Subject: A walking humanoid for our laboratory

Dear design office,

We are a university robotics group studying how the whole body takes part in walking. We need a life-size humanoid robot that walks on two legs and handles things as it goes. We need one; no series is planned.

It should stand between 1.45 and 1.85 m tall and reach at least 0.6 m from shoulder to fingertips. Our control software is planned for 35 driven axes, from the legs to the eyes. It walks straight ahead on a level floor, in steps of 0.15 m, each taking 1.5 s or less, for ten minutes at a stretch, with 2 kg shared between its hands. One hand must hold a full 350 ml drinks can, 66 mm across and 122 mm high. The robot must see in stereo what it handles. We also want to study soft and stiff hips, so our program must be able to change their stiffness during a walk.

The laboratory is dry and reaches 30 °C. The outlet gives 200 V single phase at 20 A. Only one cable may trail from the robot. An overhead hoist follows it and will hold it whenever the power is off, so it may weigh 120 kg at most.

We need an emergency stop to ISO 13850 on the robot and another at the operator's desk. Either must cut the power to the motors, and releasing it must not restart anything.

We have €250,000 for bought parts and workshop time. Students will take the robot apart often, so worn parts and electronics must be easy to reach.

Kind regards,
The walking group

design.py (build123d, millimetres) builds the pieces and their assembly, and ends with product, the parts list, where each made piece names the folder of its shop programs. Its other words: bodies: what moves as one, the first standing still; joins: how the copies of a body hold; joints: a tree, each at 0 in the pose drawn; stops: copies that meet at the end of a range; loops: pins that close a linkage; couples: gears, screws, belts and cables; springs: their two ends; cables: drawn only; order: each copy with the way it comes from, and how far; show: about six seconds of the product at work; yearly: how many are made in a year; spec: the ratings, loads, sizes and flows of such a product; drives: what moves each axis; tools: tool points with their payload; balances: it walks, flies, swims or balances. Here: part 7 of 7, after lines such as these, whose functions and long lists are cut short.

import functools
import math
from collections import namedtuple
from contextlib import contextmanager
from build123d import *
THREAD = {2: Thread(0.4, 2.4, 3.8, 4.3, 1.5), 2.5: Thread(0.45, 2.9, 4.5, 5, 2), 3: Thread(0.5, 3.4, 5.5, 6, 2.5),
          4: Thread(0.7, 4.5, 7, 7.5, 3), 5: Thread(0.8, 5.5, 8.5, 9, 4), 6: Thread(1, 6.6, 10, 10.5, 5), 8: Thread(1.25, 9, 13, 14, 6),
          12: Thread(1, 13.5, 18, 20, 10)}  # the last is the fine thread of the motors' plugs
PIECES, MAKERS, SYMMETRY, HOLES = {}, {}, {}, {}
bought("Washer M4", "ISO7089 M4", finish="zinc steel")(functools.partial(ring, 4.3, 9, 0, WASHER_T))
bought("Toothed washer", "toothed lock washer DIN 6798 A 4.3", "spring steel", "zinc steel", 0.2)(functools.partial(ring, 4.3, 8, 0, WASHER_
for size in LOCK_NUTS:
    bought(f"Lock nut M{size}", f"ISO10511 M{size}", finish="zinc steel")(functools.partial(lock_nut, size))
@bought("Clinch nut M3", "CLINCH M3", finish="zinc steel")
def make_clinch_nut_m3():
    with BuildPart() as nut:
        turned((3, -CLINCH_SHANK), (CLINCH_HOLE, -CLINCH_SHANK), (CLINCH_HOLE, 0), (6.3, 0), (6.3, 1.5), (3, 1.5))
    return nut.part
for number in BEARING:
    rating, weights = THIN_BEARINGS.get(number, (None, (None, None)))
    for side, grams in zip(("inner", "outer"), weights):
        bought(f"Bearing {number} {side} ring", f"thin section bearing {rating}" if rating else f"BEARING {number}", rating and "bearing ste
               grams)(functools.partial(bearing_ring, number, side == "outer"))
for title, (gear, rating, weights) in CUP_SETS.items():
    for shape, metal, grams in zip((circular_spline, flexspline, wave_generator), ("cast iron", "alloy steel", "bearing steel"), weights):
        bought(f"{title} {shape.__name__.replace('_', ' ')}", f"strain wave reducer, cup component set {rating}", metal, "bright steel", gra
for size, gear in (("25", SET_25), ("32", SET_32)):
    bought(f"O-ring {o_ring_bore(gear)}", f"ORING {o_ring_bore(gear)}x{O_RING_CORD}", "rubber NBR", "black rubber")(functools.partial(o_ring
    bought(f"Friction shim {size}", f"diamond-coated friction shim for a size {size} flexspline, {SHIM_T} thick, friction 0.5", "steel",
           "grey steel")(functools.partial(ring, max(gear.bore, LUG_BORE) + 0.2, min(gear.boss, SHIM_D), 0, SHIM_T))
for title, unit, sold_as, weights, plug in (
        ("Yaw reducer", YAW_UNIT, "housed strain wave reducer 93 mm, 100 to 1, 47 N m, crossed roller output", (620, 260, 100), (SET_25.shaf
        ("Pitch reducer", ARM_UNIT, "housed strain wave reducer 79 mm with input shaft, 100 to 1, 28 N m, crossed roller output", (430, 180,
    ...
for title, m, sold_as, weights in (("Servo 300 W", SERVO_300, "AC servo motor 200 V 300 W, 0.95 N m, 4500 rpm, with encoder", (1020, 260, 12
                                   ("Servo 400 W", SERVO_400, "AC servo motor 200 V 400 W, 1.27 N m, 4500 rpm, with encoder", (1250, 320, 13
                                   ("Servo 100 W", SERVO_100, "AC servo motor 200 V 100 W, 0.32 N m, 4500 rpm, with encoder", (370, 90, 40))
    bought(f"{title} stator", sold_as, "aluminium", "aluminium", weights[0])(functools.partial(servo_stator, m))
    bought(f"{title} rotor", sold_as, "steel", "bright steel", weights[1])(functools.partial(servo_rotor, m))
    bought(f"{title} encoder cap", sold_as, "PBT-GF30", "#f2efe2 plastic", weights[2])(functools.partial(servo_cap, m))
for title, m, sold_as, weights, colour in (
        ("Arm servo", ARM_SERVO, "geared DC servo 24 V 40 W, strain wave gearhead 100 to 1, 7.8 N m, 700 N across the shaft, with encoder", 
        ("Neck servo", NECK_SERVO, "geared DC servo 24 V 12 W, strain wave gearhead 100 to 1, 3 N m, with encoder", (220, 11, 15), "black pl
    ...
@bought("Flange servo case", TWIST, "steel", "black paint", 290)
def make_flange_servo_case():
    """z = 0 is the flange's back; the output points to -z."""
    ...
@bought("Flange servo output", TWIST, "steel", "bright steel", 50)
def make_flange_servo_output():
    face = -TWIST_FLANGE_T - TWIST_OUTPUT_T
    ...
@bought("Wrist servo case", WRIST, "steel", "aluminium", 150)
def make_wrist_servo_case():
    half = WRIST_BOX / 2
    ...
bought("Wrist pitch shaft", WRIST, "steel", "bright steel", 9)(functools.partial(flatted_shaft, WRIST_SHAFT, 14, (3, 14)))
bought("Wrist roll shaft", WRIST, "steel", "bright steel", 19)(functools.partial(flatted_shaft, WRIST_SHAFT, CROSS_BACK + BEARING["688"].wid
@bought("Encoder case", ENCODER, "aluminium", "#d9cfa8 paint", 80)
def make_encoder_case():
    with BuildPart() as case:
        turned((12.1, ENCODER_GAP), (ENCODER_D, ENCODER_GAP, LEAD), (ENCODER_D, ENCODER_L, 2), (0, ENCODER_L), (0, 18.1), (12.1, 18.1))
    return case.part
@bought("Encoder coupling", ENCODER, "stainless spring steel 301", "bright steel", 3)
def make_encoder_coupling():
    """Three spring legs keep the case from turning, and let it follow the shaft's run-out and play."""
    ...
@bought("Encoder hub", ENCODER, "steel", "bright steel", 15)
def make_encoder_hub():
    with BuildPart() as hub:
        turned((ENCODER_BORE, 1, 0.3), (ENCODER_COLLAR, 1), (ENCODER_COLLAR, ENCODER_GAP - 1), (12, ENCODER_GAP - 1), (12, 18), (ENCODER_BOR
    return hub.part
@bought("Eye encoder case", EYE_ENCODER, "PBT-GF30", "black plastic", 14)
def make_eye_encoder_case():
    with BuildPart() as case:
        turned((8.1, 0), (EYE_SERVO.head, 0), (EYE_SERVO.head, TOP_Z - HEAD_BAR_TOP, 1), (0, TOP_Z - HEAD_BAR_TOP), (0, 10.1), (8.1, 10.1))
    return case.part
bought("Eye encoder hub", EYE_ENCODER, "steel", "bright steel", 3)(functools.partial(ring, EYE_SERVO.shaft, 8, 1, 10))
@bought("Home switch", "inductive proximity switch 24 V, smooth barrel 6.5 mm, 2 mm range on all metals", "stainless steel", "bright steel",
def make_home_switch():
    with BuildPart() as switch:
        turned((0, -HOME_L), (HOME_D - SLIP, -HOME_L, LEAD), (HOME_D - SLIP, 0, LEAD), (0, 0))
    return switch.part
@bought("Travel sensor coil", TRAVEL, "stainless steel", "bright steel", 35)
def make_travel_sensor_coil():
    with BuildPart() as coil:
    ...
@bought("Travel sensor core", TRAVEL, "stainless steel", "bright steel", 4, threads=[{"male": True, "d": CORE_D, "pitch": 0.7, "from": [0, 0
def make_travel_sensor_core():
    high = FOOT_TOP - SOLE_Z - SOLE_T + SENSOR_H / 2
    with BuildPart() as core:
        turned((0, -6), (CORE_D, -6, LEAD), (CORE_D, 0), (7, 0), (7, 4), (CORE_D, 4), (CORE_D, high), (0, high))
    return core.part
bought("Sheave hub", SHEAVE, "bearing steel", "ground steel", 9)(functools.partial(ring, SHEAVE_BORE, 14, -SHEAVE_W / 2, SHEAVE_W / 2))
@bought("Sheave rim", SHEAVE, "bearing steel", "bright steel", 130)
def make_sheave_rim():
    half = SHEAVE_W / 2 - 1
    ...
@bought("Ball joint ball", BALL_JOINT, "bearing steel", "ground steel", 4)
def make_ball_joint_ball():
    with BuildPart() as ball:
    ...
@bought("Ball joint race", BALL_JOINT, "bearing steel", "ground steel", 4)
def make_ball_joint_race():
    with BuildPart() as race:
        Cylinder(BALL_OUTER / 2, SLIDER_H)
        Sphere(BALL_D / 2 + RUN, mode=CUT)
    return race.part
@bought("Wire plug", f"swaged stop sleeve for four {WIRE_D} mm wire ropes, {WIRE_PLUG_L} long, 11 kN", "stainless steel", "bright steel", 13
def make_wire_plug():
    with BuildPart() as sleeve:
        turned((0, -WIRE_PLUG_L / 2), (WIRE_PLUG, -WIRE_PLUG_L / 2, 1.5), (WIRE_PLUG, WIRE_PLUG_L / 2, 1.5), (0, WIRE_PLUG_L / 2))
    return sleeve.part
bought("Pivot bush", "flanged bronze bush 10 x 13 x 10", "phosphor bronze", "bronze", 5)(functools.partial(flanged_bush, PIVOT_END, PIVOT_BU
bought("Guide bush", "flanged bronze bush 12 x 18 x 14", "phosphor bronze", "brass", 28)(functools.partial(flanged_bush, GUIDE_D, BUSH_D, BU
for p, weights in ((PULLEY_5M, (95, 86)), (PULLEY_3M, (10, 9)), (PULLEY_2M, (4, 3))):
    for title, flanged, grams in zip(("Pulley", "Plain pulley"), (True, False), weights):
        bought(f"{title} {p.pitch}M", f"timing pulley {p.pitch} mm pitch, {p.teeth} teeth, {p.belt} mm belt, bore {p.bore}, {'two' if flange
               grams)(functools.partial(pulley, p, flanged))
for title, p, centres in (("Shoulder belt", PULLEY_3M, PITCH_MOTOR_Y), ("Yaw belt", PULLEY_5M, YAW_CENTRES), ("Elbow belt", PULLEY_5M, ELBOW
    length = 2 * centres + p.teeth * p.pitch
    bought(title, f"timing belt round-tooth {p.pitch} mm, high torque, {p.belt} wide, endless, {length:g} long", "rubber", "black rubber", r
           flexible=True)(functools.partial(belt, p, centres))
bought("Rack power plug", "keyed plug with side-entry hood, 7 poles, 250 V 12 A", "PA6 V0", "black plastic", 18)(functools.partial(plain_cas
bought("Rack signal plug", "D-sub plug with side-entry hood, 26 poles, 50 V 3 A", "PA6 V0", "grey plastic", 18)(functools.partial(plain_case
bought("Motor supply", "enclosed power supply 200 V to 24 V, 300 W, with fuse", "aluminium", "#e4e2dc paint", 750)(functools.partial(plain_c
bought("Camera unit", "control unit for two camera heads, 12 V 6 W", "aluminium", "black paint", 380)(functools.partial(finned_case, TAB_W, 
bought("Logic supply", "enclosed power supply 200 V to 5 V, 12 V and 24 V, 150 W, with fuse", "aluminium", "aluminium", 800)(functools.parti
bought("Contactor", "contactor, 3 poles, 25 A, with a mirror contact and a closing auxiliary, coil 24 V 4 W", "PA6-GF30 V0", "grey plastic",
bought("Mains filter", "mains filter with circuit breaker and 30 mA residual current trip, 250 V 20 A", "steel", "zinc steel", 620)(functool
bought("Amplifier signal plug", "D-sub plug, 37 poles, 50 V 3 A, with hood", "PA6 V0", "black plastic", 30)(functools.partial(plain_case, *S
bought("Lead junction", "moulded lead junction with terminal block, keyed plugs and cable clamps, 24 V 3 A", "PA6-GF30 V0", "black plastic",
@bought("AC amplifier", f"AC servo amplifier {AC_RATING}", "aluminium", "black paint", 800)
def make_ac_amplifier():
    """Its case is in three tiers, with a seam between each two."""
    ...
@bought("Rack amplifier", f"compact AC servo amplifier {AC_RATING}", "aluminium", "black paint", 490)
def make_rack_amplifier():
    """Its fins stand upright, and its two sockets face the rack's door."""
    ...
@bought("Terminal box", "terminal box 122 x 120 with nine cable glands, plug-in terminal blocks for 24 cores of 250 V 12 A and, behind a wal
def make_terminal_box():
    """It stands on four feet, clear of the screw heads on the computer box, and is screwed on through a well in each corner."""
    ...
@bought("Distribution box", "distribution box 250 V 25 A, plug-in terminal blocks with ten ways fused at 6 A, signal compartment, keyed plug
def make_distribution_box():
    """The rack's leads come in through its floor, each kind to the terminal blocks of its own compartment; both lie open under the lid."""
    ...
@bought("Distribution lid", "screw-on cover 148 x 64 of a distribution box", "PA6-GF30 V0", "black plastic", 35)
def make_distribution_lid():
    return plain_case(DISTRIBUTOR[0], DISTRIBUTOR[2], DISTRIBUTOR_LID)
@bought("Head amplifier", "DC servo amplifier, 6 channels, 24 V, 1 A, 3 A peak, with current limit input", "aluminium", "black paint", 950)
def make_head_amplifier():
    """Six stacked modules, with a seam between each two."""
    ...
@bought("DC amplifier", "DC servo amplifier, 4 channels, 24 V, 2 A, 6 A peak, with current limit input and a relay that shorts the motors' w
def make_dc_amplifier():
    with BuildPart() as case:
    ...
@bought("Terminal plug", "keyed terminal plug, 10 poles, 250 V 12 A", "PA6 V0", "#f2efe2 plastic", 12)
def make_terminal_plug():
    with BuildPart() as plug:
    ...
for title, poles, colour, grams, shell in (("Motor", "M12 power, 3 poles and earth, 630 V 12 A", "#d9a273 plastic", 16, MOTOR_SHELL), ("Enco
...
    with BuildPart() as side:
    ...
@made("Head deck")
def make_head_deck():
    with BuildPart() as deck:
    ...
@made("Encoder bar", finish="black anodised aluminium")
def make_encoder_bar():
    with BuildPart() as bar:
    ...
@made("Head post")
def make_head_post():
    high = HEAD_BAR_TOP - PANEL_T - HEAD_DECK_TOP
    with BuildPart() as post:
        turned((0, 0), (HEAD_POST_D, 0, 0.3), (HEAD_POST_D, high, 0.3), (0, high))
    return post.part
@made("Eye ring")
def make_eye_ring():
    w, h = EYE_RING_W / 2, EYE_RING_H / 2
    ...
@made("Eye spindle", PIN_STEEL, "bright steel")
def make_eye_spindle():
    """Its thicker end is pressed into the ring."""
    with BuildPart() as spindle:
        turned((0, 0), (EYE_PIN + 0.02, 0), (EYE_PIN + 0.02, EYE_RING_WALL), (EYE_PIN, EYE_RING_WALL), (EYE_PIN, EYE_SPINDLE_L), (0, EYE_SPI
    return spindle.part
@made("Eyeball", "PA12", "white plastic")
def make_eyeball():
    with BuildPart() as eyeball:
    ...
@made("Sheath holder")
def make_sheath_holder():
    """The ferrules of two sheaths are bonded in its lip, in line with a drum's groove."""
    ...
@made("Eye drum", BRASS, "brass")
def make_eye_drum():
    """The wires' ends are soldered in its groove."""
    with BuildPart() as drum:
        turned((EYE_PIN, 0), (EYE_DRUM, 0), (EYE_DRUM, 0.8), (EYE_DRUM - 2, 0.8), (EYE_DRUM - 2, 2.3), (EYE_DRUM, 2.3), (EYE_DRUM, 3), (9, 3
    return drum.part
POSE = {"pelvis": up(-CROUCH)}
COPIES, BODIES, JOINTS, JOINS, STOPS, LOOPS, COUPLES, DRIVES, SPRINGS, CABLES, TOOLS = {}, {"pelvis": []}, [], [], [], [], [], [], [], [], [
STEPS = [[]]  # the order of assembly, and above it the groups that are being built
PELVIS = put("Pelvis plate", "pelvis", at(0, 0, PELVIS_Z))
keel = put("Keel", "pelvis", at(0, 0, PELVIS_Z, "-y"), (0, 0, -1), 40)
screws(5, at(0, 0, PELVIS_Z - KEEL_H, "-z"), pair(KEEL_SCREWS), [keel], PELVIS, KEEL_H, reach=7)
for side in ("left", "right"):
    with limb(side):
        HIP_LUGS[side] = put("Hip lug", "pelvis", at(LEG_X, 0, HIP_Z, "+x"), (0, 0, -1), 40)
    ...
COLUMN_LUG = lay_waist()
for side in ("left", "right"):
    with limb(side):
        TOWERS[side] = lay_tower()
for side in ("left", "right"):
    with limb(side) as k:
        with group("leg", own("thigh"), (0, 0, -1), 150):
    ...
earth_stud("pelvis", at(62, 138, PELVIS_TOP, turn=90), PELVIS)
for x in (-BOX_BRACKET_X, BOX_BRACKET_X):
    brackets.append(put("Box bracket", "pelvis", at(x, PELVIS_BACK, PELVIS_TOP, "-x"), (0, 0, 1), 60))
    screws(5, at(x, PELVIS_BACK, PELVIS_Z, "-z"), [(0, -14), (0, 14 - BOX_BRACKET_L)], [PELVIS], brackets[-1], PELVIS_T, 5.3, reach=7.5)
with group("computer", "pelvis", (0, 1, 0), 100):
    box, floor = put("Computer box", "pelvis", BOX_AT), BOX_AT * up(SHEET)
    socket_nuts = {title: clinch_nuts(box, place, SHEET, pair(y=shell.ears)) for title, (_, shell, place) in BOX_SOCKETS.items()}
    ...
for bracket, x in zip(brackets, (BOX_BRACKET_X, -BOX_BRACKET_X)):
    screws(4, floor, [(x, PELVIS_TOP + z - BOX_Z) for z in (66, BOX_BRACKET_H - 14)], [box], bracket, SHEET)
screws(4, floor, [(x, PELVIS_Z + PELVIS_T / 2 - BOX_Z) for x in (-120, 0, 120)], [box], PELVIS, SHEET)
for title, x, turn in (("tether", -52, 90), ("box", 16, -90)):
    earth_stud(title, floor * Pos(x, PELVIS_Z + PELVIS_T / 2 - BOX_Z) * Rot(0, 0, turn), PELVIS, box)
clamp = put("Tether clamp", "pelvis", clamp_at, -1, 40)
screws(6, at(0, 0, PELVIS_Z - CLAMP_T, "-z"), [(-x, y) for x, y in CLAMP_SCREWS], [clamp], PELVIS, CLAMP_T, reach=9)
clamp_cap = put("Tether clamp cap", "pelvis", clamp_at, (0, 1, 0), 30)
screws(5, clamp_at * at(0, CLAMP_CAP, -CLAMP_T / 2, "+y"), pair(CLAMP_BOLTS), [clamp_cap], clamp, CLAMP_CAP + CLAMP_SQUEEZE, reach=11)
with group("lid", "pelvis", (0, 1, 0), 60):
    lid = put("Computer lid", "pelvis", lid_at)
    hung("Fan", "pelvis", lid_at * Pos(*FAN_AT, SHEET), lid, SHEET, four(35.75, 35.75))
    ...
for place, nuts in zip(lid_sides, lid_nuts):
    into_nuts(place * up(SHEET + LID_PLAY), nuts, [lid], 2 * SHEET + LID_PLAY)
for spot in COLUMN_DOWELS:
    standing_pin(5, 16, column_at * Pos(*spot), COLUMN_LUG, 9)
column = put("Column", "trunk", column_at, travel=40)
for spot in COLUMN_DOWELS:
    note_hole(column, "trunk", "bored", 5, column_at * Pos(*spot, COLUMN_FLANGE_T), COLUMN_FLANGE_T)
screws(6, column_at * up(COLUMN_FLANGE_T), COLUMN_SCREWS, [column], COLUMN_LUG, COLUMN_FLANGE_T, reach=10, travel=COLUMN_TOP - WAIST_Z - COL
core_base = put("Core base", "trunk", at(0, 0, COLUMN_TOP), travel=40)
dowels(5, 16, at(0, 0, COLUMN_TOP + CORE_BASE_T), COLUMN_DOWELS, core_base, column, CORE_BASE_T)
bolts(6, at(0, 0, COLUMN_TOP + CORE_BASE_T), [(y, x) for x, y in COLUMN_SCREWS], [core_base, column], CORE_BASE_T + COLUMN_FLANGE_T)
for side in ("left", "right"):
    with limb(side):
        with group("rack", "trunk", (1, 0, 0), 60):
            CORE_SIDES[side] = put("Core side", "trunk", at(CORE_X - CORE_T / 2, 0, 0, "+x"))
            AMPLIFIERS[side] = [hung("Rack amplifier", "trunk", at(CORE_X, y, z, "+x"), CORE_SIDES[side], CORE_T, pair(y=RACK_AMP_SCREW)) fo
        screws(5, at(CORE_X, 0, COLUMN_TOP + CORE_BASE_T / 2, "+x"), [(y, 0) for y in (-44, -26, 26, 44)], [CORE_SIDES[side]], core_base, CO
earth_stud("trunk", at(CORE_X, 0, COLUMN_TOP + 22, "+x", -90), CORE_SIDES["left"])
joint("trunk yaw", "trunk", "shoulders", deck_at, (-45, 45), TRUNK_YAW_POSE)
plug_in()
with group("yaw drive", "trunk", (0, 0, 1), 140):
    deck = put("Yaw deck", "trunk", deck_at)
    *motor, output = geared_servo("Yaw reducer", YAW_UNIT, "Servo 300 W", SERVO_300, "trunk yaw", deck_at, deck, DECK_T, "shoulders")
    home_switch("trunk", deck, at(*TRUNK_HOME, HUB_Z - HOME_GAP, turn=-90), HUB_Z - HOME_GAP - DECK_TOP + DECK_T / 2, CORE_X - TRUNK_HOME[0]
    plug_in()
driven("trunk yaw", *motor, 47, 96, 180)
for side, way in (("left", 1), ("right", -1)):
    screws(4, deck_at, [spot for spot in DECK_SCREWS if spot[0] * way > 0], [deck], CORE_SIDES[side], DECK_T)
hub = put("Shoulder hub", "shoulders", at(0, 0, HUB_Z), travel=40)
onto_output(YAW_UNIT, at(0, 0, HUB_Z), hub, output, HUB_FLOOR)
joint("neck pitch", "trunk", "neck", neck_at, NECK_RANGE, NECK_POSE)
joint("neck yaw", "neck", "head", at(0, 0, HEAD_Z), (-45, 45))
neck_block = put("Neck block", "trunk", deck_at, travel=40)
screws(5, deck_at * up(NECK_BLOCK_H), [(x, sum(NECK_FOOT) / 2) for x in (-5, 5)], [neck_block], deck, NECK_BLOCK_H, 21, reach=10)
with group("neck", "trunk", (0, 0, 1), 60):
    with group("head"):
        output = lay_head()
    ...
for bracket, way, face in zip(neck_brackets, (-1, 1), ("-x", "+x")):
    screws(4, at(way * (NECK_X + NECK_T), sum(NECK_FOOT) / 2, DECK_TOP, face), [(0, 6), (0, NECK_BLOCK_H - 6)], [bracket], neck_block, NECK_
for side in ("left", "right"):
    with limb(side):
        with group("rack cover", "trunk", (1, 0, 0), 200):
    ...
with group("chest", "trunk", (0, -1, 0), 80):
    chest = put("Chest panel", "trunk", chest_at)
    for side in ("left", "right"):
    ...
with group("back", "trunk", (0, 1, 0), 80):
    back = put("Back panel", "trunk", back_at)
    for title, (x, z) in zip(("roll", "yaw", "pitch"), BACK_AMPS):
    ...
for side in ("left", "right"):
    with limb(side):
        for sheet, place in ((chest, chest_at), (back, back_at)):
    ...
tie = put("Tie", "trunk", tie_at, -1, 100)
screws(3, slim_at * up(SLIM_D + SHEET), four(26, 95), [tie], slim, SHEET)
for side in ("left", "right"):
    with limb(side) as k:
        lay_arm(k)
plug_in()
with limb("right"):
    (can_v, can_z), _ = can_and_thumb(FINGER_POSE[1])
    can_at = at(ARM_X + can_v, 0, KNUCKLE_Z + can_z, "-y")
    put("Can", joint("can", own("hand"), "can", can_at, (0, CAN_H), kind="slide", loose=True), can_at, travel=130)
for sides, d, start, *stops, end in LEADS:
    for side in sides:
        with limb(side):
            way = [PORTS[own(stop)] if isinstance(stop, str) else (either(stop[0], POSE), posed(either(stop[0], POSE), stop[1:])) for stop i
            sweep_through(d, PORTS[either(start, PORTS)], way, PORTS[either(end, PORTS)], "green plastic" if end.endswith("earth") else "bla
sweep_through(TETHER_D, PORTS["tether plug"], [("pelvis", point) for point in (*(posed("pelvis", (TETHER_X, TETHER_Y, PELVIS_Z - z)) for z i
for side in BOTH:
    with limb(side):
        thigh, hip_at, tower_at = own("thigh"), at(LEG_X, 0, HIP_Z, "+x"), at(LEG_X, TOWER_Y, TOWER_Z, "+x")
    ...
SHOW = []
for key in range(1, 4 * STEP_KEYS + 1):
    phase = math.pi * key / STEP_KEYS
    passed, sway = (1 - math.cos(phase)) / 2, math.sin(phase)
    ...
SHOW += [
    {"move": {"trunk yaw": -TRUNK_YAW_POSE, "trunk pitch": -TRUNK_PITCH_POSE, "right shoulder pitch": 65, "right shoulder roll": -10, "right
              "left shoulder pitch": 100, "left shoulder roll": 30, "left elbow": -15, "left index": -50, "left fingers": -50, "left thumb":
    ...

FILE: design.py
def copies(name):
    shape = MAKERS[name]()
    return [POSE[copy.body] * copy.place * shape for copy in COPIES[name]]


if __name__ == "__main__":
    assembly = Compound(children=[
        *copies("Pelvis plate"),  # Pelvis plate
        *copies("Keel"),  # Keel
        *copies("Screw M5x65"),  # Screw M5x65
        *copies("Hip lug"),  # Hip lug
        *copies("Dowel 5x20"),  # Dowel 5x20
        *copies("Screw M6x16"),  # Screw M6x16
        *copies("Wire anchor"),  # Wire anchor
        *copies("Screw M4x18"),  # Screw M4x18
        *copies("Anchor pin"),  # Anchor pin
        *copies("End washer"),  # End washer
        *copies("Screw M4x10"),  # Screw M4x10
        *copies("Drive upright"),  # Drive upright
        *copies("Gusset"),  # Gusset
        *copies("Screw M4x12"),  # Screw M4x12
        *copies("Bearing 6810 outer ring"),  # Bearing 6810 outer ring
        *copies("Bearing 6810 inner ring"),  # Bearing 6810 inner ring
        *copies("Gear case"),  # Gear case
        *copies("Waist shaft"),  # Waist shaft
        *copies("Friction shim 25"),  # Friction shim 25
        *copies("Gimbal front"),  # Gimbal front
        *copies("Roll shaft"),  # Roll shaft
        *copies("Column lug"),  # Column lug
        *copies("Waist gear flexspline"),  # Waist gear flexspline
        *copies("Clamp ring 25"),  # Clamp ring 25
        *copies("Screw M4x25"),  # Screw M4x25
        *copies("Waist gear circular spline"),  # Waist gear circular spline
        *copies("Motor flange 25"),  # Motor flange 25
        *copies("Servo 300 W stator"),  # Servo 300 W stator
        *copies("Servo 300 W encoder cap"),  # Servo 300 W encoder cap
        *copies("Servo 300 W rotor"),  # Servo 300 W rotor
        *copies("Screw M4x14"),  # Screw M4x14
        *copies("O-ring 65"),  # O-ring 65
        *copies("Waist gear wave generator"),  # Waist gear wave generator
        *copies("Screw M4x50"),  # Screw M4x50
        *copies("Roll sleeve"),  # Roll sleeve
        *copies("Gimbal back"),  # Gimbal back
        *copies("Roll cap"),  # Roll cap
        *copies("Screw M5x18"),  # Screw M5x18
        *copies("Bearing 6204 outer ring"),  # Bearing 6204 outer ring
        *copies("Bearing 6204 inner ring"),  # Bearing 6204 inner ring
        *copies("Gimbal drive side"),  # Gimbal drive side
        *copies("Dowel 4x24"),  # Dowel 4x24
        *copies("Screw M5x20"),  # Screw M5x20
        *copies("Gimbal idle side"),  # Gimbal idle side
        *copies("Hardened dowel 12x28"),  # Hardened dowel 12x28
        *copies("Waist buffer"),  # Waist buffer
        *copies("Waist pin"),  # Waist pin
        *copies("Idle upright"),  # Idle upright
        *copies("Bearing 6904 outer ring"),  # Bearing 6904 outer ring
        *copies("Bearing 6904 inner ring"),  # Bearing 6904 inner ring
        *copies("Home switch"),  # Home switch
        *copies("Set screw M3x14"),  # Set screw M3x14
        *copies("Screw M6x14"),  # Screw M6x14
        *copies("Screw M4x16"),  # Screw M4x16
        *copies("Left outer tower plate"),  # Left outer tower plate
        *copies("Drum shaft"),  # Drum shaft
        *copies("Drum"),  # Drum
        *copies("Drum gear flexspline"),  # Drum gear flexspline
        *copies("Drum gear circular spline"),  # Drum gear circular spline
        *copies("Drum gear wave generator"),  # Drum gear wave generator
        *copies("Pivot bush"),  # Pivot bush
        *copies("Bell crank"),  # Bell crank
        *copies("Spring guide"),  # Spring guide
        *copies("Sheave hub"),  # Sheave hub
        *copies("Sheave rim"),  # Sheave rim
        *copies("Dowel 10x32"),  # Dowel 10x32
        *copies("Crank keeper"),  # Crank keeper
        *copies("Screw M3x30"),  # Screw M3x30
        *copies("Crank pivot"),  # Crank pivot
        *copies("Set screw M4x4"),  # Set screw M4x4
        *copies("Hip spring"),  # Hip spring
        *copies("Spring seat"),  # Spring seat
        *copies("Spacer"),  # Spacer
        *copies("Sheave axle"),  # Sheave axle
        *copies("Sheave spacer"),  # Sheave spacer
        *copies("Left inner tower plate"),  # Left inner tower plate
        *copies("Wire plug"),  # Wire plug
        *copies("Set screw M4x6"),  # Set screw M4x6
        *copies("Keeper"),  # Keeper
        *copies("Screw M3x16"),  # Screw M3x16
        *copies("Encoder case"),  # Encoder case
        *copies("Encoder coupling"),  # Encoder coupling
        *copies("Encoder hub"),  # Encoder hub
        *copies("Screw M3x6"),  # Screw M3x6
        *copies("Set screw M3x5"),  # Set screw M3x5
        *copies("Screw M5x16"),  # Screw M5x16
        *copies("Right outer tower plate"),  # Right outer tower plate
        *copies("Reverse drum"),  # Reverse drum
        *copies("Right inner tower plate"),  # Right inner tower plate
        *copies("Left knee outer cheek"),  # Left knee outer cheek
        *copies("Knee shaft"),  # Knee shaft
        *copies("Friction shim 32"),  # Friction shim 32
        *copies("Ankle outer cheek"),  # Ankle outer cheek
        *copies("Ankle shaft"),  # Ankle shaft
        *copies("Sole plate"),  # Sole plate
        *copies("Slider"),  # Slider
        *copies("Ball joint race"),  # Ball joint race
        *copies("Ball joint ball"),  # Ball joint ball
        *copies("Guide pin"),  # Guide pin
        *copies("Washer M4"),  # Washer M4
        *copies("Screw M4x8"),  # Screw M4x8
        *copies("Slider cover"),  # Slider cover
        *copies("Screw M3x10"),  # Screw M3x10
        *copies("Sole pad"),  # Sole pad
        *copies("Cushion"),  # Cushion
        *copies("Foot post"),  # Foot post
        *copies("Screw M6x18"),  # Screw M6x18
        *copies("Travel sensor core"),  # Travel sensor core
        *copies("Foot plate"),  # Foot plate
        *copies("Guide bush"),  # Guide bush
        *copies("Lug flange"),  # Lug flange
        *copies("Ankle lug"),  # Ankle lug
        *copies("Dowel 4x18"),  # Dowel 4x18
        *copies("Screw M5x12"),  # Screw M5x12
        *copies("Travel sensor coil"),  # Travel sensor coil
        *copies("Screw M3x8"),  # Screw M3x8
        *copies("Lead junction"),  # Lead junction
        *copies("Screw M3x12"),  # Screw M3x12
        *copies("Gear 25 flexspline"),  # Gear 25 flexspline
        *copies("Gear 25 circular spline"),  # Gear 25 circular spline
        *copies("Gear 25 wave generator"),  # Gear 25 wave generator
        *copies("Screw M4x30"),  # Screw M4x30
        *copies("Ankle inner cheek"),  # Ankle inner cheek
        *copies("Bearing 6004 outer ring"),  # Bearing 6004 outer ring
        *copies("Bearing 6004 inner ring"),  # Bearing 6004 inner ring
        *copies("Ankle cap"),  # Ankle cap
        *copies("Shank tube"),  # Shank tube
        *copies("Dowel 4x16"),  # Dowel 4x16
        *copies("Lock nut M5"),  # Lock nut M5
        *copies("Knee lug"),  # Knee lug
        *copies("Screw M5x22"),  # Screw M5x22
        *copies("Ankle face"),  # Ankle face
        *copies("Shank saddle"),  # Shank saddle
        *copies("Screw M3x25"),  # Screw M3x25
        *copies("Gear 32 flexspline"),  # Gear 32 flexspline
        *copies("Clamp ring 32"),  # Clamp ring 32
        *copies("Screw M5x30"),  # Screw M5x30
        *copies("Gear 32 circular spline"),  # Gear 32 circular spline
        *copies("Motor flange 32"),  # Motor flange 32
        *copies("Servo 400 W stator"),  # Servo 400 W stator
        *copies("Servo 400 W encoder cap"),  # Servo 400 W encoder cap
        *copies("Servo 400 W rotor"),  # Servo 400 W rotor
        *copies("O-ring 83"),  # O-ring 83
        *copies("Gear 32 wave generator"),  # Gear 32 wave generator
        *copies("Screw M5x35"),  # Screw M5x35
        *copies("Left knee inner cheek"),  # Left knee inner cheek
        *copies("Knee cap"),  # Knee cap
        *copies("Knee face"),  # Knee face
        *copies("Left outer thigh plate"),  # Left outer thigh plate
        *copies("Wire pin"),  # Wire pin
        *copies("Left inner thigh plate"),  # Left inner thigh plate
        *copies("Hip cap"),  # Hip cap
        *copies("Screw M4x20"),  # Screw M4x20
        *copies("Thigh face"),  # Thigh face
        *copies("Loom bracket"),  # Loom bracket
        *copies("Thigh saddle"),  # Thigh saddle
        *copies("Hip shaft"),  # Hip shaft
        *copies("Set screw M6x16"),  # Set screw M6x16
        *copies("Right knee outer cheek"),  # Right knee outer cheek
        *copies("Right knee inner cheek"),  # Right knee inner cheek
        *copies("Right outer thigh plate"),  # Right outer thigh plate
        *copies("Right inner thigh plate"),  # Right inner thigh plate
        *copies("Toothed washer"),  # Toothed washer
        *copies("Earth lug"),  # Earth lug
        *copies("Box bracket"),  # Box bracket
        *copies("Computer box"),  # Computer box
        *copies("Clinch nut M3"),  # Clinch nut M3
        *copies("Card guide"),  # Card guide
        *copies("Insert"),  # Insert
        *copies("Backplane"),  # Backplane
        *copies("Processor card"),  # Processor card
        *copies("Converter card"),  # Converter card
        *copies("Counter card"),  # Counter card
        *copies("Input card"),  # Input card
        *copies("Logic supply"),  # Logic supply
        *copies("Mains filter"),  # Mains filter
        *copies("Contactor"),  # Contactor
        *copies("Standoff"),  # Standoff
        *copies("Interlock board"),  # Interlock board
        *copies("Screw M3x5"),  # Screw M3x5
        *copies("Tether socket"),  # Tether socket
        *copies("Tether plug"),  # Tether plug
        *copies("Signal socket"),  # Signal socket
        *copies("Signal plug"),  # Signal plug
        *copies("Loom socket"),  # Loom socket
        *copies("Loom plug"),  # Loom plug
        *copies("Terminal box"),  # Terminal box
        *copies("Tether clamp"),  # Tether clamp
        *copies("Screw M6x25"),  # Screw M6x25
        *copies("Tether clamp cap"),  # Tether clamp cap
        *copies("Computer lid"),  # Computer lid
        *copies("Fan"),  # Fan
        *copies("Stop button"),  # Stop button
        *copies("Stop button nut"),  # Stop button nut
        *copies("Start button"),  # Start button
        *copies("Card pad"),  # Card pad
        *copies("Lock nut M4"),  # Lock nut M4
        *copies("Dowel 5x16"),  # Dowel 5x16
        *copies("Column"),  # Column
        *copies("Core base"),  # Core base
        *copies("Screw M6x30"),  # Screw M6x30
        *copies("Lock nut M6"),  # Lock nut M6
        *copies("Core side"),  # Core side
        *copies("Rack amplifier"),  # Rack amplifier
        *copies("Motor plug"),  # Motor plug
        *copies("Encoder plug"),  # Encoder plug
        *copies("Yaw deck"),  # Yaw deck
        *copies("Yaw reducer housing"),  # Yaw reducer housing
        *copies("Yaw reducer output"),  # Yaw reducer output
        *copies("Yaw reducer wave generator"),  # Yaw reducer wave generator
        *copies("Screw M5x25"),  # Screw M5x25
        *copies("Screw M4x22"),  # Screw M4x22
        *copies("Shoulder hub"),  # Shoulder hub
        *copies("Neck block"),  # Neck block
        *copies("Neck drive bracket"),  # Neck drive bracket
        *copies("Neck servo case"),  # Neck servo case
        *copies("Neck servo encoder"),  # Neck servo encoder
        *copies("Neck servo shaft"),  # Neck servo shaft
        *copies("Head base"),  # Head base
        *copies("Flange servo case"),  # Flange servo case
        *copies("Flange servo output"),  # Flange servo output
        *copies("Bearing 684 outer ring"),  # Bearing 684 outer ring
        *copies("Bearing 684 inner ring"),  # Bearing 684 inner ring
        *copies("Eye ring"),  # Eye ring
        *copies("Eyeball"),  # Eyeball
        *copies("Camera"),  # Camera
        *copies("Eye pin"),  # Eye pin
        *copies("Eye drum pin"),  # Eye drum pin
        *copies("Eye drum"),  # Eye drum
        *copies("Set screw M2x3"),  # Set screw M2x3
        *copies("Sheath holder"),  # Sheath holder
        *copies("Screw M2x12"),  # Screw M2x12
        *copies("Eye spindle"),  # Eye spindle
        *copies("Pulley 2M"),  # Pulley 2M
        *copies("Set screw M3x4"),  # Set screw M3x4
        *copies("Nose post"),  # Nose post
        *copies("Head side"),  # Head side
        *copies("Head deck"),  # Head deck
        *copies("Head post"),  # Head post
        *copies("Eye servo case"),  # Eye servo case
        *copies("Eye servo encoder"),  # Eye servo encoder
        *copies("Eye servo shaft"),  # Eye servo shaft
        *copies("Screw M2x8"),  # Screw M2x8
        *copies("Eye belt"),  # Eye belt
        *copies("Plain pulley 2M"),  # Plain pulley 2M
        *copies("Brow"),  # Brow
        *copies("Encoder bar"),  # Encoder bar
        *copies("Eye encoder case"),  # Eye encoder case
        *copies("Eye encoder hub"),  # Eye encoder hub
        *copies("Screw M2x6"),  # Screw M2x6
        *copies("Neck carrier"),  # Neck carrier
        *copies("Screw M3x14"),  # Screw M3x14
        *copies("Set screw M4x5"),  # Set screw M4x5
        *copies("Neck pin"),  # Neck pin
        *copies("Neck idle bracket"),  # Neck idle bracket
        *copies("Bearing 688 outer ring"),  # Bearing 688 outer ring
        *copies("Bearing 688 inner ring"),  # Bearing 688 inner ring
        *copies("Neck buffer"),  # Neck buffer
        *copies("Dowel 6x55"),  # Dowel 6x55
        *copies("Left rack cover"),  # Left rack cover
        *copies("Grommet"),  # Grommet
        *copies("Rack fan"),  # Rack fan
        *copies("Right rack cover"),  # Right rack cover
        *copies("Chest panel"),  # Chest panel
        *copies("DC amplifier"),  # DC amplifier
        *copies("Terminal plug"),  # Terminal plug
        *copies("Amplifier signal plug"),  # Amplifier signal plug
        *copies("Head amplifier"),  # Head amplifier
        *copies("Knot"),  # Knot
        *copies("Back panel"),  # Back panel
        *copies("AC amplifier"),  # AC amplifier
        *copies("Camera unit"),  # Camera unit
        *copies("Distribution box"),  # Distribution box
        *copies("Rack power plug"),  # Rack power plug
        *copies("Rack signal plug"),  # Rack signal plug
        *copies("Rack door"),  # Rack door
        *copies("Motor supply"),  # Motor supply
        *copies("Distribution lid"),  # Distribution lid
        *copies("Tie"),  # Tie
        *copies("Shoulder tube"),  # Shoulder tube
        *copies("Belt case"),  # Belt case
        *copies("Servo 100 W stator"),  # Servo 100 W stator
        *copies("Servo 100 W encoder cap"),  # Servo 100 W encoder cap
        *copies("Servo 100 W rotor"),  # Servo 100 W rotor
        *copies("Pulley 3M"),  # Pulley 3M
        *copies("Eye bolt"),  # Eye bolt
        *copies("Shoulder belt"),  # Shoulder belt
        *copies("Shoulder disc"),  # Shoulder disc
        *copies("Pitch reducer housing"),  # Pitch reducer housing
        *copies("Pitch reducer output"),  # Pitch reducer output
        *copies("Pitch reducer wave generator"),  # Pitch reducer wave generator
        *copies("Plain pulley 3M"),  # Plain pulley 3M
        *copies("Shoulder bracket"),  # Shoulder bracket
        *copies("Roll reducer housing"),  # Roll reducer housing
        *copies("Roll reducer output"),  # Roll reducer output
        *copies("Roll reducer wave generator"),  # Roll reducer wave generator
        *copies("Yoke front"),  # Yoke front
        *copies("Yoke floor"),  # Yoke floor
        *copies("Arm spindle"),  # Arm spindle
        *copies("Pulley 5M"),  # Pulley 5M
        *copies("Set screw M5x6"),  # Set screw M5x6
        *copies("Spindle spacer"),  # Spindle spacer
        *copies("Yaw belt"),  # Yaw belt
        *copies("Yaw housing"),  # Yaw housing
        *copies("Bearing 6001 outer ring"),  # Bearing 6001 outer ring
        *copies("Bearing 6001 inner ring"),  # Bearing 6001 inner ring
        *copies("Yaw motor plate"),  # Yaw motor plate
        *copies("Arm block"),  # Arm block
        *copies("Arm servo case"),  # Arm servo case
        *copies("Arm servo encoder"),  # Arm servo encoder
        *copies("Arm servo shaft"),  # Arm servo shaft
        *copies("Plain pulley 5M"),  # Plain pulley 5M
        *copies("Hardened dowel 8x50"),  # Hardened dowel 8x50
        *copies("Inner arm plate"),  # Inner arm plate
        *copies("Bearing 6801 outer ring"),  # Bearing 6801 outer ring
        *copies("Bearing 6801 inner ring"),  # Bearing 6801 inner ring
        *copies("Elbow block"),  # Elbow block
        *copies("Elbow drive stub"),  # Elbow drive stub
        *copies("Elbow idle stub"),  # Elbow idle stub
        *copies("Dowel 4x8"),  # Dowel 4x8
        *copies("Forearm tube"),  # Forearm tube
        *copies("Forearm rod"),  # Forearm rod
        *copies("Dowel 3x24"),  # Dowel 3x24
        *copies("Wrist bracket"),  # Wrist bracket
        *copies("Wrist servo case"),  # Wrist servo case
        *copies("Wrist pitch shaft"),  # Wrist pitch shaft
        *copies("Screw M2.5x8"),  # Screw M2.5x8
        *copies("Left wrist cross"),  # Left wrist cross
        *copies("Wrist roll shaft"),  # Wrist roll shaft
        *copies("Set screw M4x10"),  # Set screw M4x10
        *copies("Left palm"),  # Left palm
        *copies("Finger servo case"),  # Finger servo case
        *copies("Finger servo encoder"),  # Finger servo encoder
        *copies("Finger servo shaft"),  # Finger servo shaft
        *copies("Index pin"),  # Index pin
        *copies("Phalanx"),  # Phalanx
        *copies("Fingertip"),  # Fingertip
        *copies("Finger pad"),  # Finger pad
        *copies("Index shaft"),  # Index shaft
        *copies("Finger link"),  # Finger link
        *copies("Link pin"),  # Link pin
        *copies("Link stud"),  # Link stud
        *copies("Finger gear"),  # Finger gear
        *copies("Finger pin"),  # Finger pin
        *copies("Finger shaft"),  # Finger shaft
        *copies("Thumb bracket"),  # Thumb bracket
        *copies("Thumb"),  # Thumb
        *copies("Screw M2.5x16"),  # Screw M2.5x16
        *copies("Set screw M5x5"),  # Set screw M5x5
        *copies("Wrist back plate"),  # Wrist back plate
        *copies("Dowel 8x12"),  # Dowel 8x12
        *copies("Wrist cheek"),  # Wrist cheek
        *copies("Outer arm plate"),  # Outer arm plate
        *copies("Rear arm cover"),  # Rear arm cover
        *copies("Elbow belt"),  # Elbow belt
        *copies("Arm cover"),  # Arm cover
        *copies("Arm saddle"),  # Arm saddle
        *copies("Right wrist cross"),  # Right wrist cross
        *copies("Right palm"),  # Right palm
        *copies("Can"),  # Can
    ])

for name, entry in PIECES.items():
    tapped = [h for h in HOLES.get(name, {}).values() if h.kind in ("tapped", "through")]
    if "bought" in entry and tapped and "threads" not in entry:
        entry["threads"] = [{"male": False, "d": h.size, "pitch": THREAD[h.size].pitch, "from": list(h.mouth), "to": list(h.mouth + h.way * h.depth)} for h in tapped]

product = {
    "name": "Biped humanoid research robot",
    "yearly": 1,
    "pieces": {name: PIECES[name] for name in COPIES},
    "bodies": BODIES,
    # Standard dowels (m6 in H7) and the ball joint's race are light press fits that stand at nominal size
    "joins": JOINS,
    "joints": JOINTS,
    "stops": STOPS,
    "loops": LOOPS,
    "couples": COUPLES,
    "springs": SPRINGS,
    "drives": DRIVES,
    "tools": TOOLS,
    # The tether's far end is the operator's desk, out of the robot's reach, with the mains, a terminal and a second stop button; it is left out.
    # Rails
    #   200 V AC, 20 A: tether > mains filter with breaker and residual current trip > logic supply, and the two contactors in series.
    #   200 V AC, switched, 20 A (16 A in a walk): contactors > rack looms > distribution boxes > a fused way to each of 15 AC amplifiers and both motor supplies.
    #   24 V, 12.5 A, twice: motor supply > arm and hand amplifiers of its side; the left one also feeds the head amplifier.
    #   5 V 15 A: logic supply > cores of 2.5 mm2 > backplane > cards, encoders and travel sensors.
    #   12 V 3 A: logic supply > the box's fan; backplane > signal looms > both rack fans; processor card > camera unit.
    #   24 V 1 A: logic supply > interlock board and home switches.
    # Earth: tether > stud through the box into the pelvis > lid, and by a strap across the waist to the core. The looms carry it on to
    #   every amplifier, supply and AC motor. Paint is left off round the studs and under the screws that hold the sheets.
    # Commands: the desk's terminal > Ethernet pairs in the tether > processor card. They load gaits, order the zeroing, start and halt a walk and read the data.
    # Safety: the start button, in series with both contactors' mirror contacts, sets a relay on the interlock board that holds itself and feeds their coils.
    #   Two loops hold it, each through one contact of the robot's stop button and, by the tether, one of the desk's. Either loop, a gap in the heartbeat
    #   from input card 8 or a dip in the mains drops it, and only the start button sets it again. An auxiliary contact tells the computer, which zeroes its commands.
    #   No motor has a holding brake: with the power off the AC amplifiers and the arms' DC amplifiers short their motors' windings, and the robot sinks slowly into its hoist,
    #   by the eye bolts on its shoulders and a bought spreader bar, which is left out.
    # Zeroing, in the hoist: hips, knees, ankles and eyes on the index of their joint's encoder. Trunk pitch and yaw, shoulder pitch, forearm yaw and neck yaw run to
    #   their home switch; trunk roll, neck pitch, shoulder roll, arm yaw, elbow, wrists and hands creep to their stop while the limit line holds the current down.
    #   The next index of the motor's encoder is then the zero, and the ranges end in the controller.
    # Motors (driver, its peak current, which is set down to each motor's own; cable). Each AC motor has a power lead and an encoder lead
    #   flexor: rack amplifier, 8.5 A; distribution box > terminal box on the pelvis > own leads
    #   extensor, knee, ankle: rack amplifiers, 8.5 A; distribution box > terminal box > own leads, which run unbroken in the leg's loom and part at its saddles
    #   shoulder pitch, shoulder roll: rack amplifiers, 8.5 A; own leads from the distribution box
    #   trunk pitch, roll, yaw: the three amplifiers on the back panel, 8.5 A; own leads
    #   arm yaw, elbow, forearm yaw, wrist pitch: arm amplifier, 6 A; distribution box > own lead in the arm's loom
    #   wrist roll, index, fingers, thumb: hand amplifier, 6 A; distribution box > own lead in the arm's loom (> hand junction)
    #   neck pitch, neck yaw, eye pitch and yaw of both eyes: head amplifier, 3 A; left distribution box > own lead (in the head's loom)
    # Signals
    #   speed commands and each side's current limit line: converter cards 2 and 4 (left, 23 of 32 channels) and 3 (right, 16 of 16) > signal looms >
    #     distribution boxes > each amplifier's signal lead
    #   motor encoders: to their amplifiers, and from there by the same way back to counter cards 5 (left, 22 of 24) and 6 (right, 15 of 24)
    #   hip, knee, ankle and spring encoders: own lead > terminal box > leg signal cable > counter card 7 (10 of 24)
    #   home switches: own lead to the trunk yaw amplifier, the left terminal box or the distribution box, or in their servo's lead; on to the counter cards
    #   eye encoders: own lead in the head's loom > left distribution box > head amplifier
    #   four travel sensors in each foot: own lead to the foot junction > leg's loom > terminal box > input card 8
    #   cameras: own lead under the head's saddle > camera unit > right signal loom > processor card
    "cables": CABLES,
    "order": STEPS[0],
    "show": SHOW,
    "balances": True,
    "spec": {"grams": 107000, "volts": 200},
}
